**Background**

Builders aged ten and up want a crewed Mars rover that they can put together over several evenings and then play with. We need a construction kit for a six-wheeled crew exploration rover, worked entirely by hand, with a cab, furnished living quarters, a crane and loose mission equipment. We are a toy moulder and plan 150,000 kits a year.

**Goals**

- Stored with its crane stowed, the rover fits a shelf bay 430 mm deep, 240 mm wide and 270 mm high.
- In use it offers at least 130 mm of clear cargo deck length.
- Its body does not shift or come apart while it is pushed or carried.
- One finger steers it from above, at least 20° each way, and the wheels turn the same way as the control.
- Each wheel can rise and drop at least 7 mm from level, and the body does not lean when the crane works over the side.
- The crane lifts 60 g and sets it on the floor with its centre at least 80 mm outboard of the wheels.
- Supplies can be raised from floor to deck at the tail. Crane boom and load stay where they are left.
- Eight supply canisters ride on board without falling off.
- Cab and quarters open for fingers.

**Constraints**

- The rover weighs no more than 1.5 kg, and the kit has no more than 1,200 pieces.
- No batteries. The buyer needs no glue or tools.
- Indoor use, in room air.
- It must mate with our building system: 8 mm hole pitch, 4.9 mm pin holes with counterbores 6.2 mm wide and 0.8 mm deep, 4.76 mm cross axles with 1.8 mm arms, 4.8 mm studs 1.7 mm high, 3.2 mm bars and 5.9 mm balls.
- Our side cores draw only square to the mould's pull or along it, never aslant.

# The design

**What the brief asks of the structure**

The hard cases are 60 g (0.59 N) at full crane reach over the side, the whole rover (1.28 kg, 12.6 N) picked up by its living quarters, and a long deck on a short shelf. At 150,000 kits of about 1,000 pieces, some 150 million pieces are made a year, and nearly all must leave their moulds finished.

**1. A body that pulls out by 96 mm**

With the quarters pushed back, only 61 mm of deck is clear between the porch and the lift's knob. A fixed body with 130 mm clear would be 69 mm longer: 456 mm with the lift 7 mm off the floor and 436 mm with it raised, too deep for the shelf either way. So the front section slides in the rear frame. Pulled out, it leaves 149 mm clear.

- Two rails, 152 mm long, run in channels made by wing, side panel and ledge. At full extension each rail still covers its whole 56 mm ledge.
- A cross axle on each side locks the rail at both ends of the slide. The rail is free after 7.85 mm of pull, and the lock travels 8.2 mm.
- The lock's guide pin has a sprung middle of 4.95 mm in a 4.9 mm hole, so friction holds the lock in or out. A 5.6 mm head keeps it captive.

**2. Four rear wheels that rock against each other**

Springs would let the body lean under the crane. Instead, each rear axle unit has two parallel arms that keep its wheel carriers upright. A rocker and two 40 mm ball links on each side make the two units rock in opposite senses. The body cannot lean without rocking both the same way, which the links forbid.

- The carriers pivot 40 mm from the centre, so 12° gives 40 × sin 12° = 8.3 mm up or down.
- The front axle is a rocking beam: 81 × sin 8.5° = 12 mm at the wheel.
- The price is that the three axle centres stay in one line. A lone bump under one wheel can lift another off the floor.

**3. Steering that follows the finger**

The knob's shaft comes down behind the cab, 32 mm behind the rack's pinion. A single gear between the knob's own and the rack would reverse the steering. Two gears beyond the knob's own, of 20 and 12 teeth, bridge the gap and keep the sense.

- A 95° turn moves the rack 6 × 1.66 = 10 mm. On a 24 mm steering arm that is about 24°.
- With half the weight on the front wheels, friction of 0.6 and 25 mm from kingpin to tyre centre, the wheels need 6.3 × 0.6 × 25 = 94 N mm. That is 3.9 N at the rack, 24 N mm at the knob and about 2 N at the finger.

**4. A screw for the boom, a worm for the lift**

At its lowest, 10° above level, the boom carries the load 176 mm from its foot: 0.59 × 176 = 104 N mm. A friction pin of 2.5 mm radius would need over 40 N of rubbing force to hold that.

- A screw actuator acts on a 22 mm lever, so it carries 104 / 22 = 4.7 N from the load, besides the boom's own weight. With 21.3 mm of stroke it moves the boom from 10° to 68°.
- The 3 mm screw has 1 mm pitch. Its lead angle is about 8°, below the 13° friction angle expected of steel in ABS, so it holds by itself.
- To lift the load, the screw's thread needs 4.7 × 1.2 × tan 21° = 2.2 N mm. Sprung jaws slip at an estimated 10 N mm, which protects the nut at both stops.
- The outer boom folds upward, so the load presses it onto its stop.
- Slewed sideways, the load hangs 200 mm from the centreline: 60 × 200 = 12,000 g mm. If the four rear wheels carry half the rover, they resist with 640 × 81 = 52,000 g mm.

The lift's bent arms reach 59 mm. With 60 g on a platform and arms of about 45 g, they need 0.105 × 9.81 × 59 = 61 N mm. A single-start worm on a 20-tooth wheel has a lead angle of 4.8° and holds anywhere. Floor to deck takes 133.5°, or 7.4 turns. A second pair of arms keeps the platform level.

**5. Quarters and cargo that stay put**

- Two links hang from the quarters' floor into the platform, each locked by a cross axle in shear. If they carry the whole rover, each axle sees 6.3 N over 13.5 mm², or 0.47 MPa. That is for a straight pull. Both links stand near the quarters' front, so a hand further back also pries on them; that load has to be worked out before release.
- Roof halves and cab turn on gripping pins and open 95° and 138°.
- The cargo rack's floor has four studs under each of eight canisters, meant to hold them when it folds out.
- The companion rover travels in a cage with a lifting handle for the crane.

**6. Fewer, larger mouldings**

Arches, wings and the quarters' furniture could be stacked from small beams and plates, but that spends the piece limit on things that never move. Each is one moulding. The kit needs 179 moulds and one heading tool.

**Materials and how each family is made**

- **Beams, frames, panels: ABS, injection moulded.** Moulds open along the main holes, and side cores form the crossing ones. Beams are 7.8 mm wide, which leaves just over 0.7 mm beside a counterbore after draft.
- **Pins, axles, ball links, gears: acetal, moulded.** It springs at the pins' slits and slides well.
- **Worm and steering rack: PA6, moulded.** This keeps acetal off acetal where the worm slides on its wheel; the spur and bevel gears do mesh acetal on acetal. The long axle holes of worm and rack are 0.03 mm tighter because PA6 swells in room air.
- **Angle connectors: ABS.** The slanted arm ends in an axle, because our cores cannot draw a slanted socket.
- **Tyres: TPE.** Four segments form the tread and draw out first; air then strips the tyre off its core. The rim has a flange on one side only, and the wheel cover is the other, so the bead stretches just 2 to 4% on the rim.
- **Lenses, screens, bin windows and lantern glass: PC. Antenna: PP.**
- **Actuator screw: C10C steel,** cold-headed, thread rolled, zinc plated. A moulded thread this fine would carry a parting line across its flanks.
- **Actuator rod: ABS,** its nut cored, then drilled and tapped. The housing cover is welded by ultrasound.
- **Bought in:** 0.6 mm black cord. It runs from the winch drum along the outer boom, over the jib and down to the hook. There are no cables or hoses.

**Order of building**

1. Join the deck frames; hang both rear axle units, then fit rockers and links.
2. Add the lift's gearbox, worm, platform and arms.
3. Add side panels with their lock pins, and the wings.
4. Build the front section apart: platform and steering, front axle, nose, cockpit, quarters, cab, steps.
5. Slide it in from the nose; fit the end stops and lock axles.
6. Add the cargo rack, crane and wheels, then build the loose equipment.

The kit comes apart again by hand, except the welded actuator and the turntable, whose hooks catch square; each is replaced whole.

**Check against the brief**

| Target | Verdict |
|---|---|
| 430 mm deep | Met: 387 mm with the lift 7 mm off the floor, 408 mm at its worst angle |
| 240 mm wide | Met: 203 mm straight, about 210 mm at full steering |
| 270 mm high | Met: 237 mm, at the antenna |
| 130 mm clear deck | Met: 149 mm |
| Body does not shift or come apart | Length met: an axle through each rail. Carrying by the quarters to be worked out with the prying load, then tested |
| Steering 20°, same sense | Met: about 24° |
| Wheel travel 7 mm | Met: 8.3 mm rear four, 12 mm front |
| No lean under the crane | Met by the linkage; play in the joints to be tested |
| 60 g, 80 mm outboard | Reach met: 98 mm. Lifting to be tested |
| Floor to deck | Met: 59 × (sin 62° + sin 72°) = 108 mm, from the floor to deck level |
| Boom and load stay put | Boom height met by the screw's angle; to be tested: the turntable's friction, and the winch's, which must hold 0.59 × 4 = 2.4 N mm |
| Eight canisters | Places met; grip of the studs to be tested |
| Cab and quarters open | Met: 72 mm free along the quarters, 18 mm between seat back and steering wheel |
| 1.5 kg | Met by estimate: 1.28 kg |
| 1,200 pieces | Met: about 1,010 |
| No batteries, glue or tools | Met if the actuator is welded and the cord's drum end melted before packing; the cord is tied to the hook by hand, and all else presses or snaps by hand |
| Building system | Sizes met; grip to be tested |
| Side cores never aslant | Met: every hole lies along the pull or square to it |
| Room air | PA6 holes are 0.03 mm tighter for it; their grip once swollen to be tested |

**Trade-offs I accept**

- Press fits have only 0.02 mm of interference, so their cores must be held to 0.01 mm.
- The companion has 0.2 mm a side between the cage posts, and must fold its tools and dish level first.
- The loaded cage hangs an estimated 8° off level, so its ramp is folded up before lifting.
- The crane must be slewed clear of the roof tanks before its outer boom folds.

design.py (build123d, millimetres) builds the pieces and their assembly, and ends with product, the parts list, where each made piece names the folder of its shop programs. Part 1 of 3:

FILE: design.py
"""Six-wheeled Mars crew exploration rover: a hand-worked kit of moulded beams, pins, axles and panels."""
import functools
import math
from collections import defaultdict, namedtuple
from contextlib import contextmanager

from build123d import *


# ---------------------------------------------------------------- the building system
M = 8.0  # module: the pitch of all holes
BEAM = 7.8  # beam section; 7.4 wide would leave 0.6 beside a counterbore
HALF = BEAM / 2
THIN = 3.8  # half-thick beams
TUBE = 7.6  # round connectors
HOLE = 4.9  # pin hole of the system
CBORE, CBORE_DEEP = 6.2, 0.8  # counterbore of the system
LAND = 2.9  # length of axle hole that one core pin forms without draft
RECESS = 0.4  # depth of the hollows between a beam's holes
PIN_GRIP, PIN_FREE, PIN_COLLAR, PIN_BORE, PIN_SLIT = 4.95, 4.7, 5.9, 3.2, 2.2
BARB_D, BARB_WIDE, BARB_RAMP = 5.6, 2.6, 0.3  # on its thin prongs a pin goes in at about 13 N, and lets go at about 16 N
FINGER_ROOT, FINGER_END, FINGER_WIDE = 1.0, 8.7, 1.2  # of a long pin, from its collar
AXLE, AXLE_ARM = 4.76, 1.8  # cross axle of the system
BAR = 3.2  # bar of the system
BALL, BALL_NECK, BALL_CORE = 5.9, 2.6, 0.6  # joint ball of the system
GRIP = 0.02  # interference of axles, pegs, bars and studs; like all grips of the system it needs cores held to 0.01, not the usual 0.1
SPRUNG_GRIP = 0.05  # of the turntable's hooks and the clutch's jaws
RIB, RELIEF = 0.3, 0.02  # width of the four ribs that grip an axle or bar, and its play between them
PA6_SWELL = 0.03  # an axle hole in PA6 widens by so much in room air
PLATE, BRICK, ROUND = 3.2, 9.6, 15.8
STUD, STUD_HIGH = 4.8, 1.7  # stud of the system
STUDS = [(u * M / 2, v * M / 2) for u in (-1, 1) for v in (-1, 1)]  # under one round brick
DRAFT, LEAST_DRAFT = 0.7, 0.55
SLOPE = math.tan(math.radians(DRAFT))
WALL = 1.3
SKIN = 1.1
GEAR_MODULE, PRESSURE_ANGLE, BACKLASH = 1.0, 20, 0.3

# ---------------------------------------------------------------- wheels
TYRE_R, TYRE_W, TYRE_WALL = 34.5, 34.0, 4.0
TYRE_SHOULDER_R, TREAD_DEEP, TREADS = 26.5, 1.3, 18
TREAD_RING = 9.5  # a fine groove runs round each shoulder, so far from the middle
RIM_D, COVER_D, COVER_T = 43.2, 48.0, 1.6
TYRE_STRETCH = 0.45  # on the radius: its beads are 2 to 4% under the size of the rim
TRACK = 162.0
HUB_Z = TYRE_R / M  # in modules, like all places in the build
WHEEL_BOSS = 19.7  # length of a wheel's plain bearing

# ---------------------------------------------------------------- crane, lift and body
LINK, LINK_LEAN = 5 * M, 0.8  # the rear links lean outward at rest, so that they stand upright at full travel
SCREW_D, SCREW_PITCH, SCREW_TIP = 3.0, 1.0, 43.3  # inside of the actuator, along X from its pivot
HEAD_D, HEAD_FLATS, HEAD_TOP, HEAD_SEAT = 4.25, 4.0, 13.0, 15.5
CLUTCH_D, CLUTCH_COLLAR, CLUTCH_ROOT, CLUTCH_PAD = 7.2, 9.4, 10.5, 13.9
CHANNEL_START, CHANNEL_END, CHANNEL_WIDE, HOUSING_END = 16.8, 41.1, 5.5, 42.5
ROD_LENGTH, ROD_SIDE, ROD_NUT, ROD_LUG = 30.0, 5.3, 5.0, 3.0
TURNTABLE_SEAT, TURNTABLE_D = 5.0, 27.0  # its heights count from the holes of its base
NECK_R, FLANGE_R, FLANGE_Z, SPIGOT_R = 8.7, 9.6, 6.4, 7.1  # inside of the turntable
HOOK_CATCH, HOOK_THICK, HOOK_ARC = 0.5, 0.9, 36
WORM_PITCH_D, WORM_WHEEL_TEETH = 12.0, 20
APRON = 14.7  # from its holes to the edge that meets the deck
RACK_LENGTH, RACK_PITCH_LINE = 36.0, 10.0
LOCK_PULL, LOCK_HEAD = 8.2, 0.7  # a pull of 7.85 frees the rail
LOCK_NECK_D, LOCK_NECK = 4.85, 3.0  # the solid ends of the lock pin's shank run free
DRUM_D, DRUM_CORE = 14.0, 7.4
CORD_ANCHOR, CORD_ANCHOR_R = ((1.0, 1.5), (2.0, 3.3)), 5.0  # diameter and start of the hole and of its pocket
TANK_D, TANK_L, TANK_BALL_D = 32.0, 22.0, 38.0
BIN, BIN_HIGH, BIN_BODY, BIN_PEG = 31.8, 28.8, 25.0, 10.0

X, Y, Z = Vector(1, 0, 0), Vector(0, 1, 0), Vector(0, 0, 1)

# A place where two pieces mate. Holes are round, cross, bar, eye or socket; what goes in is a pin, axle, peg, rod, ball or stud.
# axis points out of the mouth; reach is half the length; back is open, slot (a relief for the pin's lip), pocket, through, straight or blind.
Port = namedtuple("Port", "kind at axis reach back", defaults=(Z, HALF, "open"))
HOLES = ("round", "cross", "bar", "eye", "socket")


def with_ports(builder, ports=()):
    part = builder.part
    part.ports = [p._replace(at=Vector(p.at)) for p in ports]
    return part


def heading(degrees):
    return Vector(math.cos(math.radians(degrees)), math.sin(math.radians(degrees)), 0)


# ---------------------------------------------------------------- sketches and features
def outline(*points):
    """A polygon; a third number rounds that corner."""
    with BuildSketch() as s:
        flat = [p[:2] for p in points]
        area = sum(a[0] * b[1] - a[1] * b[0] for a, b in zip(flat, flat[1:] + flat[:1]))
        Polygon(*(flat if area > 0 else flat[::-1]), align=None)
        for p in points:
            if len(p) == 3 and p[2]:
                fillet(s.vertices().sort_by_distance((p[0], p[1], 0))[0], p[2])
    return s.sketch


def rect(x0, x1, y0, y1, r=0):
    return outline((x0, y0, r), (x1, y0, r), (x1, y1, r), (x0, y1, r))


def square(x, y, side, r=0):
    return rect(x - side / 2, x + side / 2, y - side / 2, y + side / 2, r)


def disc(d, x=0, y=0):
    with BuildSketch() as s:
        with Locations((x, y)):
            Circle(d / 2)
    return s.sketch


def slot(a, b, width):
    a, b = Vector(a), Vector(b)
    with BuildSketch() as s:
        with Locations((a + b) / 2):
            SlotCenterToCenter((b - a).length, width, rotation=math.degrees(math.atan2(b.Y - a.Y, b.X - a.X)))
    return s.sketch


def cross(across, arm):
    with BuildSketch() as s:
        Rectangle(across + 1, arm)
        Rectangle(arm, across + 1)
        Circle(across / 2, mode=Mode.INTERSECT)
    return s.sketch


def gripping(d, grip=GRIP):
    """A bore that grips a round of diameter d on four low ribs, and clears it between them."""
    tight = d - grip
    return merged([disc(tight), disc(d + RELIEF) & square(0, 0, math.sqrt(tight ** 2 - RIB ** 2))])


def merged(sketches):
    with BuildSketch() as s:
        add(list(sketches))
    return s.sketch


def drafted(sketch, *ends, start=0.0, angle=DRAFT):
    """The sketch extruded from z = start to each end, leaning in by angle (out, if negative)."""
    with BuildPart() as p:
        for end in ends:
            neutral = Plane((0, 0, start), z_dir=(0, 0, end - start))
            prisms = [Solid.extrude(Pos(0, 0, start) * face, (0, 0, end - start)) for face in sketch.faces()]
            add([s.draft([f for f in s.faces() if abs(f.normal_at().Z) < 0.5], neutral, angle) if angle else s for s in prisms])
    return p.part


def window(sketch, reach=4.0):
    """A cutter right through a piece, widening to both faces."""
    return drafted(sketch, reach, -reach, angle=-DRAFT)


def turned(*profile, arc=360):
    """A profile of (radius, z) revolved about Z."""
    with BuildPart() as p:
        revolve(Plane.XZ * outline(*profile), Axis.Z, arc)
    return p.part


def lying(shape, at=(0, 0, 0), axis=X):
    """A shape drawn along Z, laid along axis."""
    return Plane(at, x_dir=X if abs(axis.Z) > 0.5 else Z.cross(axis), z_dir=axis).location * shape


def rod(d, a, b, tip=0.0):
    """A round rod from a to b, its far end rounded by tip."""
    a, b = Vector(a), Vector(b)
    length = (b - a).length
    return lying(turned((0, 0), (d / 2, 0), (d / 2, length, tip), (0, length)), a, (b - a).normalized())


def cross_rod(x0, x1):
    """A length of cross axle along X, with a lead-in at both ends."""
    r, lead = AXLE / 2, 0.5
    with BuildPart() as p:
        add(drafted(cross(AXLE + 1, AXLE_ARM), x1, start=x0, angle=0))
        add(turned((0, x0), (r - lead, x0), (r, x0 + lead), (r, x1 - lead), (r - lead, x1), (0, x1)), mode=Mode.INTERSECT)
    return lying(p.part)


def peg(z0, z1, bore=2.8):
    """A hollow peg that goes down from z0 to z1 and grips a pin hole, whose middle is at z1. Its draft starts at the counterbore."""
    tip = (HOLE + GRIP) / 2
    rise, land = (z0 - z1) * SLOPE, HALF - CBORE_DEEP
    return turned((bore / 2, z1), (tip - 0.1, z1), (tip, z1 + 0.2), (tip, z1 + land), (tip + rise - land * SLOPE, z0), (bore / 2 - rise, z0))


@functools.cache
def hole_cutter(kind, reach, back, upright=True):
    """A hole along Z with its mouth on top. Pin and axle holes are straight, and grip over their length. Along the mould's pull
    counterbores have draft, and so has an axle hole beyond the straight land that each core pin can form.
    An axle is gripped at the tips of its arms; in the long holes of the PA6 worm and rack, along the land only."""
    out = reach + 0.1
    if kind == "round":
        seat = reach - CBORE_DEEP
        mouth = [(HOLE / 2, seat), (CBORE / 2, seat), (CBORE / 2 + (0.03 if upright else 0), out), (0, out)]
        if back == "open":
            return turned(*mouth, *[(r, -z) for r, z in mouth[::-1]])
        deep = out if back == "through" else seat + 0.3
        return turned((0, -deep), (HOLE / 2, -deep), *mouth)
    if kind == "cross":
        long = reach > 1.25 * M
        section = cross(AXLE + 1, AXLE_ARM + RELIEF) & gripping(AXLE, GRIP + (PA6_SWELL if long else 0))
        mouths = (-1, 1) if back == "open" else (1,)
        land_end = LAND if back == "open" else LAND - out
        with BuildPart() as p:
            add(drafted(section, out, start=-out, angle=0))
            if long:
                add([drafted(cross(AXLE + RELIEF, AXLE_ARM + RELIEF), s * out, start=s * land_end, angle=0) for s in mouths])
            elif upright and land_end < out - 1:
                add([drafted(section, s * out, start=s * land_end, angle=-LEAST_DRAFT) for s in mouths])
        return p.part
    if back == "open":
        return window(gripping(BAR + GRIP), out)
    return drafted(gripping(BAR + GRIP), out, start=-out, angle=0)


def hole_core(port):
    return lying(hole_cutter(port.kind, port.reach, port.back, abs(port.axis.Z) > 0.5), port.at, port.axis)


def hole_cutters(ports):
    cutters = []
    for p in ports:
        if p.kind in ("round", "cross", "bar"):
            cutters.append(hole_core(p))
        if p.back == "slot":
            relief = window(rect(-p.reach - 0.2, CBORE_DEEP - p.reach, -CBORE / 2, CBORE / 2))
            cutters.append(Plane(p.at, x_dir=p.axis, z_dir=Z).location * relief)
    return cutters


def steps(a, b):
    """The modules from a to b, both included."""
    n = max(round(math.dist(a, b)), 1)
    return [(round(a[0] + (b[0] - a[0]) * k / n, 3), round(a[1] + (b[1] - a[1]) * k / n, 3)) for k in range(n + 1)]


def studs(places, z):
    return drafted(merged(disc(STUD, x, y) for x, y in places), z + STUD_HIGH, start=z - 0.1, angle=0)


def hollows(runs, cells):
    """The shallow hollows in a beam's face: a waisted one between two holes, and an oblong one over a hole that crosses it."""
    side = [(1.6, 2.9), (0.4, 1.2), (0.4, -1.2), (1.6, -2.9)]
    waisted, oblong = outline(*side, *[(-x, -y) for x, y in side]), rect(-3.4, 3.4, -2.1, 2.1)
    found = []
    for a, b in runs:
        row, turn = steps(a, b), Rot(0, 0, math.degrees(math.atan2(b[1] - a[1], b[0] - a[0])))
        found += [Pos((Vector(c) + Vector(d)) * M / 2) * turn * waisted for c, d in zip(row, row[1:]) if cells[c] in "o+" and cells[d] in "o+"]
        found += [Pos(Vector(c) * M) * turn * oblong for c in row[1:-1] if cells[c] in "xy"]
    return found


def block(paths, marks=None, thick=BEAM, extra=None, turns=None, cored=()):
    """Beams along paths, in modules, with a pin hole through the face at every module.
    marks changes single holes: + is an axle hole; x and y are pin holes along those axes, X and Y axle holes."""
    runs = [(a, b) for path in paths for a, b in zip(path, path[1:])]
    cells = {c: "o" for a, b in runs for c in steps(a, b)} | (marks or {})
    ports, shapes = [], [slot(Vector(a) * M, Vector(b) * M, BEAM) for a, b in runs]
    for cell, mark in cells.items():
        at, kind = Vector(cell) * M, "round" if mark in "oxy" else "cross"
        if mark in "o+":
            ports.append(Port(kind, at, Z, thick / 2))
            continue
        way = X if mark in "xX" else Y
        ahead = lambda d: any((v := Vector(c) - Vector(cell)).dot(d) > 0.5 and v.cross(d).length < 0.85 for c in cells)
        mouths = [d for d in (way, -way) if not ahead(d)]
        ports.append(Port(kind, at, mouths[0], HALF, "open" if len(mouths) == 2 else "slot" if kind == "round" else "blind"))
        if any(cell in (a, b) for a, b in runs):
            shapes.append(square(at.X, at.Y, BEAM, 0.8))
    with BuildPart() as p:
        add(drafted(merged(shapes + ([extra] if extra else [])), thick / 2, -thick / 2))
        for u, v in cored:
            add(window(disc(2.6, u * M, v * M)), mode=Mode.SUBTRACT)
        for cell, degrees in (turns or {}).items():
            add(Pos(Vector(cell) * M) * Rot(0, 0, degrees) * hole_cutter("cross", thick / 2, "open"), mode=Mode.SUBTRACT)
        if thick == BEAM and (faces := hollows(runs, cells)):
            add([drafted(merged(faces), s * (HALF - RECESS), start=s * (HALF + 0.1), angle=3) for s in (-1, 1)], mode=Mode.SUBTRACT)
        add(hole_cutters([q for q in ports if all((q.at - Vector(c) * M).length > 1 for c in turns or {})]), mode=Mode.SUBTRACT)
    return with_ports(p, ports)


def border(nx, ny):
    a, b = (nx - 1) / 2, (ny - 1) / 2
    return [(-a, -b), (a, -b), (a, b), (-a, b), (-a, -b)]


def edge_marks(nx, ny):
    """Every second hole of a frame runs through its edge."""
    a, b = (nx - 1) / 2, (ny - 1) / 2
    return {(k - a, s * b): "y" for k in range(1, nx, 2) for s in (-1, 1)} | {(s * a, k - b): "x" for k in range(1, ny, 2) for s in (-1, 1)}


def beam(n):
    return block([[(-(n - 1) / 2, 0), ((n - 1) / 2, 0)]])


def cross_beam(n):
    a = (n - 1) / 2
    return block([[(-a, 0), (a, 0)]], {(k - a, 0): "y" for k in range(1, n, 2)})


def frame(nx, ny):
    return block([border(nx, ny)], edge_marks(nx, ny))


def panel(nx, ny, face=(), ends=(), sides=(), fields=()):
    """A smooth panel, hollow behind. Pin holes, in modules from its middle: through the face, in both ends at these y,
    in both long sides at these x. fields are shallow recesses in the face."""
    a, b = (nx - 1) * M / 2, (ny - 1) * M / 2
    ports = [Port("round", (u * M, v * M, 0)) for u, v in face]
    ports += [Port("round", (s * a, v * M, 0), X * s, HALF, "pocket") for v in ends for s in (-1, 1)]
    ports += [Port("round", (u * M, s * b, 0), Y * s, HALF, "pocket") for u in sides for s in (-1, 1)]
    room = rect(-a - HALF + WALL, a + HALF - WALL, -b - HALF + WALL, b + HALF - WALL)
    for q in ports:
        at = Vector(q.at) + (q.axis * (CBORE_DEEP + 0.1) if q.back == "pocket" else Vector())
        room -= square(at.X, at.Y, M)
    with BuildPart() as p:
        add(drafted(rect(-a - HALF, a + HALF, -b - HALF, b + HALF, 0.8), HALF, -HALF))
        add(drafted(room, HALF - SKIN, start=-HALF - 0.1), mode=Mode.SUBTRACT)
        for x0, x1, y0, y1 in fields:
            add(drafted(rect(x0 - 0.8, x1 + 0.8, y0 - 0.8, y1 + 0.8, 2), HALF - SKIN - 0.4, start=HALF - 0.1, angle=5))
            add(drafted(rect(x0, x1, y0, y1, 1.5), HALF - 0.4, start=HALF + 0.05, angle=30), mode=Mode.SUBTRACT)
        add(hole_cutters(ports), mode=Mode.SUBTRACT)
    return with_ports(p, ports)


# ---------------------------------------------------------------- beams and frames
def make_spacer():
    ports = [Port("round", (0, 0, 0))]
    with BuildPart() as p:
        add(drafted(disc(BEAM), HALF, -HALF))
        add(hole_cutters(ports), mode=Mode.SUBTRACT)
    return with_ports(p, ports)


def make_beam_2():
    return beam(2)


def make_beam_3():
    return beam(3)


def make_beam_4():
    return beam(4)


def make_beam_5():
    return beam(5)


def make_beam_6():
    return beam(6)


def make_beam_7():
    return beam(7)


def make_beam_9():
    return beam(9)


def make_beam_11():
    return beam(11)


def make_beam_13():
    return beam(13)


def make_cross_beam_7():
    return cross_beam(7)


def make_cross_beam_9():
    return cross_beam(9)


def make_cross_beam_11():
    return cross_beam(11)


def make_cross_beam_13():
    return cross_beam(13)


def make_cross_beam_15():
    return cross_beam(15)


def make_frame_3x5():
    return frame(5, 3)


def make_frame_3x7():
    return frame(7, 3)


def make_frame_3x9():
    return frame(9, 3)


def make_frame_5x7():
    return frame(7, 5)


def make_frame_5x9():
    return frame(9, 5)


def make_frame_5x11():
    return frame(11, 5)


def make_frame_7x9():
    return frame(9, 7)


def make_frame_7x11():
    return frame(11, 7)


def make_frame_9x11():
    return frame(11, 9)


def make_lift_bearing():
    """It carries both shafts of the lift, and two legs pin it to the gearbox."""
    gusset = outline((-M - 3, -2 * M), (-M - 3, -4 * M - 3, 12), (1.2, -4 * M - 3), (1.2, -2 * M))
    body = block([[(-1, 2), (0, 2), (0, -4)], [(-1, -2), (0, -2)]], {(-1, 2): "x", (-1, -2): "x"})
    with BuildPart() as p:
        add(body)
        add(drafted(gusset & rect(-2 * M, -HALF + 0.4, -5 * M, -2 * M - HALF + 0.4), 1.4, -1.4))
    return with_ports(p, body.ports)


def make_rack_end():
    return block([border(7, 8)])


def make_slide_rail():
    ribs = [[(x, -1), (x, 1)] for x in (-5, -1, 3, 7)]
    return block([border(19, 3), *ribs], edge_marks(19, 3))


def make_l_beam_3x5():
    return block([[(4, 0), (0, 0), (0, 2)]], {(4, 0): "+"})


def make_l_beam_5x5():
    return block([[(4, 0), (0, 0), (0, 4)]])


def make_t_beam():
    return block([[(-2, 0), (2, 0)], [(0, 0), (0, 2)]])


def make_cross_block():
    return block([[(0, 0), (1, 0)]], {(1, 0): "y"})


def make_lock_handle():
    return block([[(-1, 0), (1, 0)]], {(-1, 0): "+", (0, 0): "+"})


def make_ledge():
    """The rail slides on it. Its last hole is wide, and the head of the lock pin runs freely in it."""
    body = beam(7)
    with BuildPart() as p:
        add(body)
        add(drafted(disc(BARB_D + 0.3, 3 * M), HALF, start=-HALF, angle=0), mode=Mode.SUBTRACT)
    return with_ports(p, body.ports[:-1])


def make_ridge_beam():
    return block([[(-2, 0), (2, 0)]], {(-2, 0): "+", (2, 0): "+"})


def make_rack_beam():
    return block([[(-4.5, 0), (4.5, 0)]], {(-4.5, 0): "x", (4.5, 0): "x"})


def make_post_clip():
    return block([[(0, 0), (1, 0), (1, 1)]], {(0, 0): "Y"})


def make_lift_arm():
    tip = (7.2, 1.6)  # the short leg stands at 3:4:5
    return block([[(0, 0), (6, 0), tip]], {(0, 0): "+", tip: "+"}, turns={tip: math.degrees(math.atan2(4, 3))})


def make_lift_toe():
    with BuildPart() as p:
        add(beam(2))
        add(drafted(outline((7, -2.4), (19, -3.8), (19, -2.6), (7, 2.4)), 2, -2))
    return with_ports(p, beam(2).ports)


def make_lift_apron():
    """Its lip, along +Z, bridges the gap to the deck, and stops the lift there."""
    ports = [Port("round", (k * M, 0, 0)) for k in (-2, 2)]
    end = 3 * M + HALF
    with BuildPart() as p:
        add(drafted(rect(-end, end, -HALF, HALF, 0.8), HALF, -HALF))
        for x0, x1 in ((1 - end, -2.4 * M), (-1.6 * M, 1.6 * M), (2.4 * M, end - 1)):  # in three lengths, clear of the holes
            add(drafted(rect(x0, x1, HALF - 1.6, HALF - 0.06), APRON, start=HALF - 0.2))
        for x0, x1 in ((-end + WALL, -2.5 * M), (-1.5 * M, -0.6), (0.6, 1.5 * M), (2.5 * M, end - WALL)):
            add(window(rect(x0, x1, WALL - HALF, HALF - 1.8)), mode=Mode.SUBTRACT)
        add(hole_cutters(ports), mode=Mode.SUBTRACT)
    return with_ports(p, ports)


def make_curved_beam():
    body = block([[(0, 0), (2, 0), (2, 1)]], extra=outline((-2.2, 3), (5, 11.4, 16), (2 * M, 11.4), (2 * M, 0), (0, 0)))
    pocket = outline((0.9, 4.1), (12, 4.1), (12, 10.1), (9, 9.9), (4, 7.4))
    with BuildPart() as p:
        add(body)
        for s in (-1, 1):
            add(drafted(pocket, s * 1.6, start=s * 4), mode=Mode.SUBTRACT)
    return with_ports(p, body.ports)


def make_tooth():
    ports = [Port("round", (0, 0, 0))]
    with BuildPart() as p:
        add(drafted(disc(BEAM), HALF, -HALF))
        add(drafted(outline((1, -3.5), (15, -0.7), (15, 0.7), (1, 3.5)), 2, -2))
        add(hole_cutters(ports), mode=Mode.SUBTRACT)
    return with_ports(p, ports)


def make_triangle():
    web = outline((-1.7 * M, 0), (1.7 * M, 0), (0, 1.7 * M))
    return block([[(-2, 0), (2, 0)], [(0, 0), (0, 2)]], {(-2, 0): "+", (2, 0): "+"}, THIN, web)


def make_jib():
    return block([[(0, 0), (-5, 0)], [(-5, 0), (-5.8, -0.6)]])


def make_cord_guide():
    return block([[(0, 0), (-2, 0)]], {(0, 0): "y"})


# ---------------------------------------------------------------- pins, axles and connectors
def barb(d, seat, end, end_d):
    """A ring along X that catches a counterbore's floor at seat, and leads in from end."""
    return lying(turned((d / 2 - 0.3, seat), (d / 2, seat), (BARB_D / 2, seat + BARB_RAMP), (end_d / 2, end), (d / 2 - 0.3, end)))


def pin_end(d, length):
    """The slit end of a pin, along X from its collar; a long one has a sprung finger for its first hole."""
    tip, seat, collar, lean = length - 0.1, length - CBORE_DEEP - 0.08, CBORE_DEEP, 0.02
    bore, slit, finger, long = PIN_BORE / 2, PIN_SLIT / 2, FINGER_WIDE / 2, length > M
    with BuildPart() as p:
        add(lying(turned((bore, 0), (PIN_COLLAR / 2, 0), (PIN_COLLAR / 2, collar - lean), (d / 2, collar), (d / 2, tip - 0.3), (2.35, tip - lean), (bore, tip))))
        add(barb(d, seat, tip - 0.03, 4.8) & drafted(rect(0, length, -3, 3), BARB_WIDE / 2, start=-BARB_WIDE / 2, angle=0))
        if long:
            add(barb(d, seat - M, FINGER_END - 0.05, d + 0.1) & drafted(rect(0, FINGER_END, -finger, finger), 3, angle=0))
            add(drafted(rect(FINGER_ROOT, FINGER_END + 0.7, -finger - 0.8, finger + 0.8) - rect(0, FINGER_END, -finger, finger), 3, angle=0), mode=Mode.SUBTRACT)
        add(window(rect(FINGER_END + 0.6 if long else 1, length + 1, -slit, slit), 3), mode=Mode.SUBTRACT)
    return p.part


def pin(d, modules):
    """The collar lies one module from the -X end."""
    collar = (1 - modules / 2) * M
    with BuildPart() as p:
        add(Pos(collar, 0, 0) * pin_end(d, (modules - 1) * M))
        add(Pos(collar, 0, 0) * Rot(0, 0, 180) * pin_end(d, M))
    return with_ports(p, [Port("pin", (0, 0, 0), X, modules * M / 2)])


def make_pin():
    return pin(PIN_GRIP, 2)


def make_long_pin():
    return pin(PIN_GRIP, 3)


def make_free_pin():
    return pin(PIN_FREE, 2)


def make_long_free_pin():
    return pin(PIN_FREE, 3)


def axle_pin(d, modules):
    """A pin toward -X and an axle toward +X."""
    with BuildPart() as p:
        add(Rot(0, 0, 180) * pin_end(d, M))
        add(rod(PIN_COLLAR, (-CBORE_DEEP, 0, 0), (0, 0, 0)))
        add(cross_rod(-0.7, modules * M - 0.15))
    return with_ports(p, [Port("axle", (modules * M / 2, 0, 0), X, modules * M / 2), Port("pin", (-M / 2, 0, 0), -X, M / 2)])


def make_axle_pin():
    return axle_pin(PIN_GRIP, 1)


def make_long_axle_pin():
    return axle_pin(PIN_GRIP, 2)


def make_free_axle_pin():
    return axle_pin(PIN_FREE, 1)


def make_lock_pin():
    """An axle toward +X for the handle. The sprung middle of its slotted shank grips the side panel over the lock's whole travel,
    and its head stops the pull."""
    seat = M / 2 + HALF - CBORE_DEEP + LOCK_PULL
    neck, grip, lead = LOCK_NECK_D / 2, PIN_GRIP / 2, 0.5
    with BuildPart() as p:
        add(rod(LOCK_NECK_D, (-seat, 0, 0), (0, 0, 0), 0.3))
        add(lying(turned((0, LOCK_NECK - seat), (neck, LOCK_NECK - seat), (grip, LOCK_NECK - seat + lead), (grip, -LOCK_NECK - lead), (neck, -LOCK_NECK), (0, -LOCK_NECK))))
        add(rod(BARB_D, (-seat, 0, 0), (-seat - LOCK_HEAD, 0, 0)))
        add(cross_rod(-0.8, M - 0.15))
        add(window(slot((2 - seat, 0), (-2.5, 0), PIN_SLIT), 3), mode=Mode.SUBTRACT)
    return with_ports(p, [Port("axle", (M / 2, 0, 0), X, M / 2)])


def ball_end(root):
    """A ball at the origin on a neck from x = root, cored from its tip."""
    with BuildPart() as p:
        Sphere(BALL / 2, rotation=(0, 90, 0))
        add(rod(BALL_NECK, (root, 0, 0), (0, 0, 0)))
        add(lying(turned((0, -BALL_CORE), (0.85, -BALL_CORE), (0.9, BALL), (0, BALL))), mode=Mode.SUBTRACT)
    return p.part


def make_ball_pin():
    with BuildPart() as p:
        add(Pos(-M / 2, 0, 0) * Rot(0, 0, 180) * pin_end(PIN_GRIP, M))
        add(rod(PIN_COLLAR, (-M / 2 - CBORE_DEEP, 0, 0), (-M / 2, 0, 0)))
        add(ball_end(-M / 2 - 0.5))
    return with_ports(p, [Port("pin", (-M, 0, 0), -X, M / 2), Port("ball", (0, 0, 0), X, 1)])


def make_ball_axle():
    with BuildPart() as p:
        add(cross_rod(-1.5 * M + 0.15, -M / 2 - 0.1))
        add(Pos(LINK_LEAN, 0, 0) * ball_end(-M / 2 - 0.5 - LINK_LEAN))
    return with_ports(p, [Port("axle", (-M, 0, 0), -X, M / 2), Port("ball", (LINK_LEAN, 0, 0), X, 1)])


EYE_BORE, EYE_HALF, EYE_LIP, EYE_LIP_AT = 6.0, 2.35, 2.75, 1.5


def make_ball_link():
    """Each eye has two lips on each face, a quarter turn apart, so that it draws straight."""
    with BuildPart() as p:
        add(drafted(rect(2, LINK - 2, -1.7, 1.7), 1.6, -1.6))
        with Locations((0, 0, 0), (LINK, 0, 0)):
            Cylinder(HALF, 2 * EYE_HALF)
            Cylinder(EYE_BORE / 2, 2 * EYE_LIP_AT, mode=Mode.SUBTRACT)
            add(drafted(disc(EYE_BORE) & rect(-EYE_LIP, EYE_LIP, -4, 4), 3, angle=0), mode=Mode.SUBTRACT)
            add(drafted(disc(EYE_BORE) & rect(-4, 4, -EYE_LIP, EYE_LIP), -3, angle=0), mode=Mode.SUBTRACT)
    return with_ports(p, [Port("eye", (x, 0, 0), Z, EYE_HALF) for x in (0, LINK)])


def axle(modules):
    reach = modules * M / 2
    with BuildPart() as p:
        add(cross_rod(0.15 - reach, reach - 0.15))
    return with_ports(p, [Port("axle", (0, 0, 0), X, reach)])


def make_axle_2():
    return axle(2)


def make_axle_3():
    return axle(3)


def make_axle_4():
    return axle(4)


def make_axle_5():
    return axle(5)


def make_axle_6():
    return axle(6)


def make_axle_7():
    return axle(7)


def make_axle_8():
    return axle(8)


def make_axle_10():
    return axle(10)


def make_axle_11():
    return axle(11)


def make_axle_13():
    return axle(13)


def stop_axle(modules):
    """The head's underside is at the origin; the axle runs toward -X."""
    with BuildPart() as p:
        add(cross_rod(0.15 - modules * M, 0.6))
        add(rod(PIN_COLLAR, (0, 0, 0), (0.8, 0, 0)))
    return with_ports(p, [Port("axle", (-modules * M / 2, 0, 0), X, modules * M / 2)])


def make_stop_axle_3():
    return stop_axle(3)


def make_stop_axle_5():
    return stop_axle(5)


def make_stop_axle_6():
    return stop_axle(6)


def spool(d, core, reach, flange=1.0):
    """Two flanges on a core along X, with an axle hole."""
    cheek = [(core / 2, reach - flange - (d - core) / 8), (d / 2, reach - flange), (d / 2, reach), (0, reach)]
    ports = [Port("cross", (0, 0, 0), X, reach)]
    with BuildPart() as p:
        add(lying(turned(*cheek, *[(r, -z) for r, z in cheek[::-1]])))
        add(hole_cutters(ports), mode=Mode.SUBTRACT)
    return with_ports(p, ports)


def make_bush():
    """Two slots let it spring on the axle."""
    body = spool(TUBE, 6.8, HALF)
    with BuildPart() as p:
        add(body)
        add(window(rect(-2.2, 2.2, -0.55, 0.55)), mode=Mode.SUBTRACT)
    return with_ports(p, body.ports)


def make_half_bush():
    return spool(TUBE, 6.8, THIN / 2)


def make_winch_drum():
    """The cord goes through one flange; its melted end sits in a pocket outside."""
    drum = spool(DRUM_D, DRUM_CORE, HALF, flange=1.3)
    with BuildPart() as p:
        add(drum)
        for d, start in CORD_ANCHOR:
            add(rod(d, (start, CORD_ANCHOR_R, 0), (M, CORD_ANCHOR_R, 0)), mode=Mode.SUBTRACT)
    return with_ports(p, drum.ports)


def make_hose_reel():
    """Its hub is hollowed from behind."""
    with BuildPart() as p:
        add(spool(24, 18, HALF))
        add(lying(turned((4, -2.2), (7.5, -2.2), (7.6, 4), (3.9, 4))), mode=Mode.SUBTRACT)
    return with_ports(p, [Port("cross", (0, 0, 0), X)])


def make_sleeve():
    """Four flutes run between the arms of its axle hole."""
    ports = [Port("cross", (0, 0, 0), X, M - 0.1)]
    flutes = merged(rect(-6.4, 6.4, s * 2, s * 5) for s in (-1, 1))
    with BuildPart() as p:
        add(rod(TUBE, (0.1 - M, 0, 0), (M - 0.1, 0, 0)))
        add([drafted(flutes, s * 4, start=s * 2, angle=-DRAFT) for s in (-1, 1)], mode=Mode.SUBTRACT)
        add(hole_cutters(ports), mode=Mode.SUBTRACT)
    return with_ports(p, [Port("cross", (s * M / 2, 0, 0), X * s, HALF, "blind") for s in (-1, 1)])


def pin_tube(modules):
    """A round tube with a pin hole in each end; windows free the pins' lips and core the middle."""
    end = (modules - 1) * M / 2
    ports = [Port("round", (s * end, 0, 0), X * s, HALF, "pocket") for s in (-1, 1)]
    with BuildPart() as p:
        add(rod(BEAM, (-end - HALF, 0, 0), (end + HALF, 0, 0)))
        for x in {-end + M / 2, end - M / 2}:
            add(window(rect(x - 0.9, x + 0.9, -2.8, 2.8)), mode=Mode.SUBTRACT)
        for k in range(1, modules - 1):
            add(window(slot((k * M - end - 0.9, 0), (k * M - end + 0.9, 0), 2.2)), mode=Mode.SUBTRACT)
        add(hole_cutters(ports), mode=Mode.SUBTRACT)
    return with_ports(p, ports)


def make_pin_tube_2():
    return pin_tube(2)


def make_pin_tube_5():
    return pin_tube(5)


def make_pin_tube_7():
    return pin_tube(7)


def connector(*angles):
    """A hub with a pin hole, and an arm with a slotted axle socket at each angle."""
    ports = [Port("round", (0, 0, 0))] + [Port("cross", heading(a) * M, heading(a), HALF, "blind") for a in angles]
    with BuildPart() as p:
        add(drafted(disc(BEAM), HALF, -HALF))
        for a in angles:
            add(rod(TUBE - 0.2, heading(a) * 1.5, heading(a) * (M + HALF)))
            add(Rot(0, 0, a) * window(rect(M - 2.5, M + 2, -0.55, 0.55)), mode=Mode.SUBTRACT)
        add(hole_cutters(ports), mode=Mode.SUBTRACT)
    return with_ports(p, ports)


def make_end_connector():
    return connector(180)


def make_straight_connector():
    return connector(180, 0)


def angle_connector(degrees):
    """A socket along -X; the slanted arm ends in an axle, for no side core draws aslant."""
    hub, end = connector(180), M + HALF
    with BuildPart() as arm:
        add(lying(turned((0, 1.5), (TUBE / 2 - 0.1, 1.5), (TUBE / 2 - 0.1, end - 0.15), (0, end + 0.05))))
        add(cross_rod(end - 1, 2.5 * M - 0.15))
        add(window(slot((5.6, 0), (9, 0), 1.8)), mode=Mode.SUBTRACT)
    with BuildPart() as p:
        add(hub)
        add(Rot(0, 0, degrees) * arm.part)
        add(hole_cutters(hub.ports[:1]), mode=Mode.SUBTRACT)
    return with_ports(p, [*hub.ports, Port("axle", heading(degrees) * 2 * M, heading(degrees), M / 2)])


def make_connector_22():
    return angle_connector(22.5)


def make_connector_45():
    return angle_connector(45)


def make_connector_67():
    return angle_connector(67.5)


def make_connector_90():
    return connector(180, 90)


def make_elbow():
    """A quarter bend from -X to +Y, with an axle socket in each end and a coring hole in its underside."""
    bend, end = 6.5, M + HALF
    ports = [Port("cross", way * M, way, HALF, "blind") for way in (-X, Y)]
    with BuildPart() as p:
        with BuildLine() as spine:
            FilletPolyline((-end, 0), (0, 0), (0, end), radius=bend)
        with BuildSketch(Plane.YZ.offset(-end)):
            Circle(TUBE / 2)
        sweep(path=spine.line)
        add(hole_cutters(ports), mode=Mode.SUBTRACT)
        add(drafted(disc(2.4, -1.6, 1.6), 1.6, start=-4), mode=Mode.SUBTRACT)
    return with_ports(p, ports)


# ---------------------------------------------------------------- gears
def toothed(teeth, pitch_r, root_r, tip_r, half_angle):
    """An outline of teeth with the first on +X; half_angle(r) is half a tooth's width at that radius, in degrees."""
    radii = (root_r, pitch_r, tip_r)
    with BuildSketch() as s:
        with BuildLine():
            for k in range(teeth):
                a = k * 360 / teeth
                rise, fall = ([heading(a + way * half_angle(r)) * r for r in radii] for way in (-1, 1))
                ThreePointArc(*rise)
                Line(rise[2], fall[2])
                ThreePointArc(*fall[::-1])
                Line(fall[0], heading(a + 360 / teeth - half_angle(root_r)) * root_r)
        make_face()
    return s.sketch


def spur_outline(teeth, addendum=0.85, dedendum=1.15, backlash=BACKLASH):
    pitch_r = teeth * GEAR_MODULE / 2
    base_r = pitch_r * math.cos(math.radians(PRESSURE_ANGLE))
    involute = lambda r: math.tan(a := math.acos(min(base_r / r, 1))) - a
    half_angle = lambda r: math.degrees((math.pi * GEAR_MODULE - backlash) / 4 / pitch_r + involute(pitch_r) - involute(r)) * min(r / base_r, 1)
    return toothed(teeth, pitch_r, pitch_r - dedendum, pitch_r + addendum, half_angle)


def gear(teeth, width, **form):
    """A spur gear on a hub one module long; large ones have a thin web."""
    ports = [Port("cross", (0, 0, 0))]
    rim = teeth * GEAR_MODULE / 2 - 2.8
    with BuildPart() as p:
        add(drafted(spur_outline(teeth, **form), width / 2, start=-width / 2, angle=0))
        if teeth > 8:
            add(drafted(disc(BEAM), HALF, -HALF))
        if rim > 6:
            for s in (-1, 1):
                add(turned((HALF + 0.3, s * 0.9), (rim - 0.3, s * 0.9), (rim, s * 4), (HALF + 0.1, s * 4)), mode=Mode.SUBTRACT)
        add(hole_cutters(ports), mode=Mode.SUBTRACT)
    return with_ports(p, ports)


def make_gear_8():
    return gear(8, BEAM, addendum=0.7, dedendum=0.8)  # stub teeth leave a wall round the axle hole


def make_gear_12():
    return gear(12, 5.8)


def make_gear_20():
    return gear(WORM_WHEEL_TEETH, THIN, backlash=0.5)


def turntable_ears(kind, z, end):
    """Two ears with their holes along Y at height z; they stand on the face at the other side of it from end."""
    ports = [Port(kind, (s * M, 0, z), Y) for s in (-1, 1)]
    root = z - math.copysign(M / 2 + 0.3, end - z)
    return drafted(merged(square(s * M, 0, BEAM + 0.1, 0.8) for s in (-1, 1)), end, start=root), ports


def make_turntable_base():
    """A plate on two ears. The toothed ring rides on the plate, and hooks under the flange of the cup."""
    ears, ports = turntable_ears("cross", 0, -HALF)
    r, bore, top = TURNTABLE_D / 2, SPIGOT_R + 0.05, FLANGE_Z + 2.6
    with BuildPart() as p:
        add(turned((0, HALF), (r, HALF), (r, TURNTABLE_SEAT), (NECK_R, TURNTABLE_SEAT), (NECK_R, FLANGE_Z), (FLANGE_R, FLANGE_Z), (FLANGE_R, FLANGE_Z + 1.1),
                   (NECK_R, top), (bore + 0.4, top), (bore + 0.05, top - 0.4), (bore, TURNTABLE_SEAT), (0, TURNTABLE_SEAT)))
        add(ears)
        add(hole_cutters(ports), mode=Mode.SUBTRACT)
    return with_ports(p, ports)


def about_hooks(shape):
    return [Rot(0, 0, 45 + 90 * k - HOOK_ARC / 2) * shape for k in range(4)]


def hook_windows():
    grip, catch = FLANGE_R - SPRUNG_GRIP / 2, FLANGE_Z - 0.05
    return about_hooks(turned((NECK_R - 0.4, catch), (grip, catch), (grip, 2 * M), (NECK_R - 0.5, 2 * M), arc=HOOK_ARC))


def make_turntable():
    """The toothed upper ring. A spigot centres it; four hooks hold it down, and rub on the flange so that it stays where it is turned."""
    ears, ports = turntable_ears("round", 2 * M, 2 * M + HALF)
    top, grip, catch, tip = M + HALF, FLANGE_R - SPRUNG_GRIP / 2, FLANGE_Z - 0.05, TURNTABLE_SEAT + 0.2
    web, back = top - SKIN, grip + HOOK_THICK
    hook = turned((grip, web + 0.1), (grip, catch), (grip - HOOK_CATCH, catch), (grip - HOOK_CATCH, catch - 0.4), (grip, tip), (back, tip), (back + 0.07, web + 0.1), arc=HOOK_ARC)
    with BuildPart() as p:
        add(drafted(spur_outline(28), top, start=TURNTABLE_SEAT, angle=0))
        add(drafted(disc(2 * back + 2.4), web, start=TURNTABLE_SEAT - 0.1), mode=Mode.SUBTRACT)
        add(turned((SPIGOT_R - SKIN, tip + 0.6), (SPIGOT_R, tip + 0.6), (SPIGOT_R + 0.06, web + 0.1), (SPIGOT_R - SKIN - 0.06, web + 0.1)))
        add(about_hooks(hook))
        add(hook_windows(), mode=Mode.SUBTRACT)
        add(ears)
        add(hole_cutters(ports), mode=Mode.SUBTRACT)
    return with_ports(p, ports)


BEVEL_TEETH, BEVEL_TOE, BEVEL_HEEL, BEVEL_BACK, BEVEL_R = 12, 4.3, 6.85, 7.9, 6.7


def make_bevel_gear():
    """A mitre gear; the apex of its cones is the origin and it lies below it."""
    pitch = math.pi / 4
    base = math.asin(math.sin(pitch) * math.cos(math.radians(PRESSURE_ANGLE)))
    involute = lambda d: math.acos(math.cos(d) / math.cos(base)) / math.sin(base) - math.acos(math.tan(base) / math.tan(d)) if d > base else 0
    half_angle = lambda r: math.degrees((math.pi - 1.5 * BACKLASH) / 2 / BEVEL_TEETH + involute(pitch) - involute(math.atan(r / BEVEL_HEEL)))
    heel = toothed(BEVEL_TEETH, BEVEL_HEEL, *(BEVEL_HEEL * math.tan(math.radians(a)) for a in (38, 50.5)), half_angle)
    ports = [Port("cross", (0, 0, -(BEVEL_TOE + BEVEL_BACK) / 2), Z, (BEVEL_BACK - BEVEL_TOE) / 2, "blind")]
    with BuildPart() as p:
        toe = heel.face().transform_geometry(Matrix([[BEVEL_TOE / BEVEL_HEEL * (i == j) for j in range(3)] + [0] for i in range(3)]))
        loft([Pos(0, 0, -BEVEL_HEEL) * heel.face(), Pos(0, 0, -BEVEL_TOE) * toe], ruled=True)
        add(turned((0, -BEVEL_BACK), (BEVEL_R + 0.05, -BEVEL_BACK), (BEVEL_R - 0.05, -BEVEL_TOE + 1), (0, -BEVEL_TOE + 1)), mode=Mode.INTERSECT)
        add(turned((0, -BEVEL_BACK), (BEVEL_R + 0.12, -BEVEL_BACK), (BEVEL_R + 0.1, -BEVEL_HEEL), (0, -BEVEL_HEEL)))
        add(hole_cutters(ports), mode=Mode.SUBTRACT)
    return with_ports(p, ports)


def helix_turns(lead, root, out, half_width, turns):
    """Single turns of a right-hand groove or ridge along X; its middle faces +Y at the origin. half_width is given by radius."""
    with BuildPart() as one:
        with BuildLine() as turn:
            Helix(lead, lead, (root + out) / 2)
        sweep(Plane.XZ * outline((root, -half_width(root)), (out, -half_width(out)), (out, half_width(out)), (root, half_width(root))), path=turn.line, is_frenet=True)
    return [lying(Pos(0, 0, k * lead) * one.part) for k in turns]


def make_worm():
    """A single right-hand start along X."""
    lead, r, reach = math.pi * GEAR_MODULE, WORM_PITCH_D / 2, 1.5 * M - 0.1
    gap = lambda at: lead / 4 + BACKLASH / 4 + (at - r) * math.tan(math.radians(PRESSURE_ANGLE))
    root, out = r - 1.15, r + 1.0
    ports = [Port("cross", (0, 0, 0), X, reach)]
    with BuildPart() as p:
        half = [(r + 0.8, 6), (root - 0.3, 7.6), (TUBE / 2, 8), (TUBE / 2, reach), (0, reach)]
        add(lying(turned(*half, *[(a, -z) for a, z in half[::-1]])))
        for groove in helix_turns(lead, root, out, gap, range(-3, 3)):
            add(groove, mode=Mode.SUBTRACT)
        add(hole_cutters(ports), mode=Mode.SUBTRACT)
    return with_ports(p, ports)


def make_steering_rack():
    """Its face, +Z, carries the teeth. The axle that guides it goes through along X; the legs below hold the ball pins."""
    half, pitch = RACK_LENGTH / 2, math.pi * GEAR_MODULE
    flank = math.tan(math.radians(PRESSURE_ANGLE))
    tooth = lambda z: (pitch - BACKLASH) / 4 + (RACK_PITCH_LINE - z) * flank
    root, tip = RACK_PITCH_LINE - 1.15, RACK_PITCH_LINE + 0.85
    ports = [Port("round", (s * 2 * M, -k * M, 0)) for s in (-1, 1) for k in (3, 4)] + [Port("round", (k * M, -3 * M, 0)) for k in (-1, 0, 1)]
    ports.append(Port("cross", (0, -M, 0), X, half))
    legs = [slot((s * 2 * M, -3 * M), (s * 2 * M, -4 * M), BEAM) for s in (-1, 1)] + [slot((-2 * M, -3 * M), (2 * M, -3 * M), BEAM)]
    with BuildPart() as p:
        add(drafted(merged([rect(-half, half, -2.7 * M, M + HALF), *legs]), HALF, -HALF))
        add(drafted(rect(-half, half, -2.6, 2.6), root, start=HALF - 0.2))
        for k in range(-5, 5):
            add(Plane.XZ * Pos((k + 0.5) * pitch, 0, 0) * drafted(outline((-tooth(root), root - 0.1), (tooth(root), root - 0.1), (tooth(tip), tip), (-tooth(tip), tip)), 2.2, start=-2.2, angle=0))
        add(drafted(rect(-half + 2, half - 2, -1.3, 1.3), root - 1.5, start=-4), mode=Mode.SUBTRACT)
        add(window(rect(-half + 2.5, half - 2.5, -2.45 * M, -1.55 * M)), mode=Mode.SUBTRACT)
        add(drafted(rect(-half + 2, half - 2, 4, M + 2), 2.6, start=-4), mode=Mode.SUBTRACT)
        add(hole_cutters(ports), mode=Mode.SUBTRACT)
    return with_ports(p, ports)

def make_steering_knob():
    ports = [Port("cross", (0, 0, 0))]
    with BuildPart() as p:
        add(turned((0, -HALF), (9.6, -HALF, 1.5), (9.8, 0), (9.6, HALF, 1.5), (0, HALF)))
        with PolarLocations(0, 16):
            add(drafted(rect(8.2, 11.1, -1.1, 1.1, 0.5), 3.4, -3.4, angle=5))
        for s in (-1, 1):
            add(turned((4, s * 1), (7, s * 1), (7.3, s * 4), (3.8, s * 4)), mode=Mode.SUBTRACT)
        add(hole_cutters(ports), mode=Mode.SUBTRACT)
    return with_ports(p, ports)


# ---------------------------------------------------------------- wheels and their carriers
def tyre_section(inset, z0, z1):
    """The crown's arc, inset by so much, from z0 to z1: three points of (radius, z)."""
    rise = TYRE_R - TYRE_SHOULDER_R
    crown = (rise ** 2 + (TYRE_W / 2) ** 2) / (2 * rise)
    return [(TYRE_R - crown + math.sqrt((crown - inset) ** 2 - z * z), z) for z in (z0, (z0 + z1) / 2, z1)]


def tread_cutter(depth, z0, z1, degrees):
    floor = tyre_section(depth, z0, z1)
    with BuildPart() as p:
        with BuildSketch(Plane.XZ):
            with BuildLine():
                ThreePointArc(*floor)
                Polyline(floor[2], (TYRE_R + 1, z1), (TYRE_R + 1, z0), floor[0])
            make_face()
        revolve(axis=Axis.Z, revolution_arc=degrees)
    return Rot(0, 0, -degrees / 2) * p.part


def make_tyre():
    side, bead, seat = TYRE_W / 2, TYRE_W / 2 - 1.5, RIM_D / 2 - TYRE_STRETCH
    outer, inner = tyre_section(0, -side, side), tyre_section(TYRE_WALL, 2 - bead, bead - 2)
    pitch = 360 / TREADS
    groove_r, groove_z = tyre_section(0, 0, TREAD_RING)[-1]
    with BuildPart() as p:
        with BuildSketch(Plane.XZ):
            with BuildLine():
                ThreePointArc(*outer)
                ThreePointArc(*inner)
                for s, a, b in ((-1, outer[0], inner[0]), (1, outer[2], inner[2])):
                    Polyline(a, (COVER_D / 2 + 0.3, s * side), (COVER_D / 2 + 0.2, s * bead), (seat, s * bead), (seat, s * (bead - 2)), b)
            make_face()
        revolve(axis=Axis.Z)
        cuts = []
        for s, turn in ((1, 0), (-1, pitch / 2)):
            wide, fine = tread_cutter(TREAD_DEEP, 0, s * 15.4, 0.42 * pitch), tread_cutter(0.6, s * 8, s * 15.8, 0.1 * pitch)
            cuts += [Rot(0, 0, turn + k * pitch) * wide for k in range(TREADS)] + [Rot(0, 0, turn + (k + 0.5) * pitch) * fine for k in range(TREADS)]
        add(cuts, mode=Mode.SUBTRACT)
        for s in (-1, 1):
            add(turned((groove_r + 1, s * (groove_z - 1)), (groove_r - 0.7, s * (groove_z - 0.3)), (groove_r + 0.3, s * (groove_z + 1.2))), mode=Mode.SUBTRACT)
    return with_ports(p)


def make_rim():
    """+Z is outward; z = 0 is the middle of the tyre."""
    r, side, bead, web = RIM_D / 2, TYRE_W / 2, TYRE_W / 2 - 1.5, 7.0
    lean = 2 * bead * SLOPE
    ports = [Port("cross", (0, 0, web + 0.2), Z, bead - web - 0.2)]
    hub_end = 2 * (web + 0.2) - bead
    with BuildPart() as p:
        add(turned((r - 2, 0.2 - side), (COVER_D / 2, 0.2 - side), (COVER_D / 2, -bead), (r + lean, -bead), (r, bead), (r - 2.2, bead),
                   (r - 2.4, web + 1), (4.3, web + 1), (4.1, bead), (0, bead), (0, hub_end), (4.1, hub_end), (4.3, web - 1), (r - 2.4, web - 1)))
        add(hole_cutters(ports), mode=Mode.SUBTRACT)
    return with_ports(p, ports)


def make_wheel_cover():
    """A flat ring with a web of two crossed triangles and six spokes."""
    ring, node, rib = 17.6, 13.2, 1.3
    nodes = [heading(60 * k + 90) * node for k in range(6)]
    web = [slot(nodes[k], nodes[(k + n) % 6], rib) for k in range(6) for n in (1, 2)]
    web += [slot(n * 0.3, n * 1.4, 1.5) for n in nodes] + [disc(3.6, n.X, n.Y) for n in nodes] + [disc(13.6)]
    face = merged([disc(COVER_D) - disc(2 * ring), *web])
    face = Face(face.face().outer_wire(), [w for w in face.face().inner_wires() if Face(w).area > 3])
    ports = [Port("cross", (0, 0, 2.2), Z, 2.2)]
    with BuildPart() as p:
        extrude(face, COVER_T, dir=Z)
        add(turned((0, 0.5), (5.2, 0.5), (5.0, 3.0), (3.9, 3.0), (3.8, 4.4), (0, 4.4)))
        for radius, angles in ((21.9, (-20, 0, 20)), (19.7, (-10, 10))):
            for a in angles:
                with PolarLocations(radius, 6, start_angle=a):
                    Cylinder(0.55, 8, mode=Mode.SUBTRACT)
        add([drafted(slot(n * 1.44, n * 1.58, 1.1), 4, start=-4, angle=0) for n in nodes], mode=Mode.SUBTRACT)
        add(hole_cutters(ports), mode=Mode.SUBTRACT)
    return with_ports(p, ports)


def wheel_boss(start, y):
    """The long plain bearing of a wheel axle, along X from start at height y."""
    bore = HOLE / 2 + 0.05
    return lying(turned((bore, 0), (4.2, 0), (4.2, WHEEL_BOSS), (bore + WHEEL_BOSS * SLOPE, WHEEL_BOSS)), (start, y, 0))


def make_wheel_carrier():
    """+X is outward and +Y up; the origin is its top hole."""
    drop, start = (HUB_Z - 8) * M, 1.5 * M + 0.1
    post = block([[(0, 0), (0, -2)]])
    with BuildPart() as p:
        add(post)
        add(drafted(outline((3.2, -3), (start - 1, -12), (start + 12, drop + 3.2), (start + 0.5, drop + 3.2), (start + 0.5, drop + 5), (3.2, -2 * M - 1)), 1.8, -1.8))
        add(wheel_boss(start, drop))
    return with_ports(p, post.ports)


def make_knuckle():
    """+X is outward and +Y up; the origin is the middle of the socket for the kingpin."""
    drop, start = (HUB_Z - 6) * M, 0.5 * M + 0.1
    ports = [Port("cross", (0, 0, 0), Y, HALF, "blind")]
    with BuildPart() as p:
        add(drafted(rect(-HALF, HALF, -5.4, HALF, 0.8), HALF, -HALF))
        add(drafted(outline((3.2, 2), (start + 2, 0), (start + 12, drop + 3.2), (start + 0.5, drop + 3.2), (start + 0.5, -6.5), (3.2, -5)), 1.8, -1.8))
        add(wheel_boss(start, drop))
        add(hole_cutters(ports), mode=Mode.SUBTRACT)
    return with_ports(p, ports)


def make_steering_arm():
    return block([[(0, 0), (2, 0)]], {(0, 0): "+", (2, 0): "x"})


def make_carrier_cheek():
    return block([[(-2, 0), (0, 0), (0, -3), (-1, -3)]], {(-1, 0): "+"})


def make_axle_hanger():
    return block([[(-4, 0), (4, 0)], [(0, 0), (0, -3)]], {(u, 0): "y" for u in (-4, -2, 2, 4)})


# ---------------------------------------------------------------- crane
def housing_outline():
    return merged([rect(M + 0.1, CHANNEL_START + 1, -5.1, 5.1, 0.5), rect(M + 1, HOUSING_END, -HALF, HALF, 0.5)])


def housing_walls():
    """Where the three cross walls start and end, and the half width of what passes through each."""
    return (M + 0.1, CLUTCH_COLLAR - 0.1, HOLE / 2), (HEAD_SEAT + 0.1, CHANNEL_START, SCREW_D / 2 + 0.05), (CHANNEL_END, HOUSING_END, CHANNEL_WIDE / 2)


def yoke_channel():
    """The rooms of the clutch and of the rod, and a notch in each cross wall; all are open toward +Z."""
    front, rib, end = housing_walls()
    rooms = [drafted(rect(x0, x1, -w, w), HALF + 0.1, start=-HALF, angle=-DRAFT) for x0, x1, w in ((front[1], rib[0], HALF), (rib[1], end[0], end[2]))]
    for x0, x1, r in (front, rib):
        rooms.append(lying(drafted(outline((-r, -r, r - 0.05), (r, -r, r - 0.05), (r + 0.08, HALF + 0.1), (-r - 0.08, HALF + 0.1)), x1 + 0.2, start=x0 - 0.2, angle=0)))
    return rooms + [drafted(rect(end[0] - 0.3, end[1] + 0.3, 0.02 - end[2], end[2] - 0.02), HALF + 0.1, start=0.05 - end[2], angle=-DRAFT)]


def make_actuator_yoke():
    """It swings about Y at the origin. Its housing, along X, holds the clutch and the screw's head, and guides the rod between two stops."""
    inner, outer = M + 0.1, M + HALF
    ports = [Port("round", (0, s * (inner + outer) / 2, 0), Y * s, THIN / 2, "through") for s in (-1, 1)]
    fork = rect(-HALF, outer, -outer, outer, 1.5) - rect(-5, inner, -inner, inner)
    with BuildPart() as p:
        add(drafted(fork + housing_outline(), HALF, -HALF))
        add(drafted(housing_outline(), -HALF - SKIN))
        add(yoke_channel(), mode=Mode.SUBTRACT)
        add(hole_cutters(ports), mode=Mode.SUBTRACT)
    return with_ports(p, ports)


def make_actuator_cover():
    """It is welded on by ultrasound; three tongues locate it, and close the notches over clutch, screw and rod."""
    with BuildPart() as p:
        add(drafted(housing_outline(), HALF + SKIN, start=HALF))
        for x0, x1, r in housing_walls():
            add(drafted(rect(x0, x1, -r, r), r, start=HALF + 0.1))
    return with_ports(p)


def make_actuator_rod():
    """An eye at the origin, and a stem that runs back along -X to a full nut; two lugs on the nut meet the ends of the housing."""
    ports = [Port("cross", (0, 0, 0))]
    tail, side, room = -ROD_LENGTH, ROD_SIDE / 2, SCREW_D / 2 + 0.03
    with BuildPart() as p:
        add(drafted(disc(BEAM), HALF, -HALF))
        add(drafted(merged([rect(tail, -2.5, -side, side), rect(tail, tail + ROD_LUG, 0.1 - HALF, HALF - 0.1)]), side, -side))
        add(drafted(rect(tail + ROD_NUT, SCREW_TIP + 0.2 - CHANNEL_START + tail, -room, room), HALF + 0.1, start=-room, angle=-DRAFT), mode=Mode.SUBTRACT)
        add(rod(SCREW_D, (tail - 1, 0, 0), (tail + ROD_NUT + 0.5, 0, 0)), mode=Mode.SUBTRACT)
        add(hole_cutters(ports), mode=Mode.SUBTRACT)
    return with_ports(p, ports)


def make_actuator_screw():
    """Steel, with a rolled thread. The clutch grips two of the six flats on its head, which takes the thrust both ways."""
    r, head = SCREW_D / 2, HEAD_D / 2
    with BuildPart() as p:
        add(lying(turned((0, HEAD_TOP), (head - 0.3, HEAD_TOP), (head, HEAD_TOP + 0.3), (head, HEAD_SEAT), (r, HEAD_SEAT), (r, SCREW_TIP - 0.4), (r - 0.4, SCREW_TIP), (0, SCREW_TIP))))
        with BuildSketch(Plane.YZ):
            RegularPolygon(HEAD_FLATS / 2, 6, major_radius=False)
        extrude(amount=SCREW_TIP + 1, mode=Mode.INTERSECT)
    return with_ports(p)


def make_actuator_clutch():
    """A stub for the bevel gear, a collar, and two sprung jaws on the screw's head; the pip between them takes the screw's push.
    The jaws click over the flats at about 10 N mm, four times what the rated load asks."""
    pad, end = (HEAD_FLATS - SPRUNG_GRIP) / 2, HEAD_SEAT - 0.1
    gap = [(CLUTCH_ROOT, pad + 0.2), (CLUTCH_PAD - 0.3, pad + 0.2), (CLUTCH_PAD, pad), (end - 0.3, pad), (end + 0.1, pad + 0.2)]
    with BuildPart() as p:
        add(lying(turned((0, M), (AXLE / 2 + 0.02, M), (AXLE / 2 + 0.02, CLUTCH_COLLAR), (CLUTCH_D / 2, CLUTCH_COLLAR + 0.05), (CLUTCH_D / 2, end), (0, end))))
        add(drafted(outline(*gap, *[(x, -y) for x, y in gap[::-1]]), 4, start=-4, angle=0), mode=Mode.SUBTRACT)
        for s in (-1, 1):
            add(drafted(rect(CLUTCH_ROOT, end + 1, -4, 4), s * 4, start=s * 1.7, angle=0), mode=Mode.SUBTRACT)
        add(rod(2.2, (CLUTCH_ROOT - 0.1, 0, 0), (HEAD_TOP - 0.05, 0, 0), 0.4))
        add(cross_rod(BEVEL_TOE - 0.2, M + 0.8))
    return with_ports(p, [Port("axle", ((BEVEL_TOE + BEVEL_BACK) / 2, 0, 0), X, 2)])


def make_hook():
    """It hangs along -Y from the eye for the cord."""
    claw = disc(11, 0, -16.5) - disc(6, 0, -16.5) - outline((0, -16.5), (-7, -16.5), (-7, -9), (-1.3, -9))
    with BuildPart() as p:
        add(drafted(merged([disc(5.4), rect(-1.4, 1.4, -12, -1), claw]), 1.5, -1.5))
        add(Pos(0, -6.6, 0) * turned((0, 0), (4, 0), (3.9, 5.4), (2.6, 5.4), (2.5, 1), (0, 1)))
        add(Pos(0, -6.6, 0) * turned((0, 0), (4, 0), (3.9, -5.4), (2.6, -5.4), (2.5, -1), (0, -1)))
        add(window(disc(1.6, 0, 0.4)), mode=Mode.SUBTRACT)
    return with_ports(p)


# ---------------------------------------------------------------- panels and body frames
def inner(n):
    return [k - (n - 1) / 2 for k in range(1, n - 1)]


def make_panel_5x11():
    return panel(11, 5, ends=inner(5), sides=inner(11))


def make_panel_5x9():
    return panel(9, 5, ends=[0], sides=inner(9))


def make_panel_3x11():
    return panel(11, 3, ends=[0], sides=[-4, -2, 0, 2, 4])


def make_roof_panel():
    return panel(10, 3, ends=[0], sides=[-2.5, 1.5])


def make_panel_3x5():
    return panel(5, 3, ends=[0], sides=[0])


def make_bay_panel():
    """The floor of a 5x7 frame; the lift's worm shaft goes through its one hole."""
    return panel(5, 3, face=[(1, -1)], sides=[-2, 2])


def make_rack_floor():
    """Eight canisters stand on its studs in two rows, with room between them for their valves."""
    floor = panel(10, 4, ends=[-0.5, 1.5])
    seats = [(k * 2.5 * M, s * M) for k in (-1.5, -0.5, 0.5, 1.5) for s in (-1, 1)]
    with BuildPart() as p:
        add(floor)
        add(studs([(x + u, y + v) for x, y in seats for u, v in STUDS], HALF))
    return with_ports(p, floor.ports)


def make_gearbox_cover():
    return panel(9, 5, face=[(u, v) for u in (-4, 4) for v in (-2, 2)])
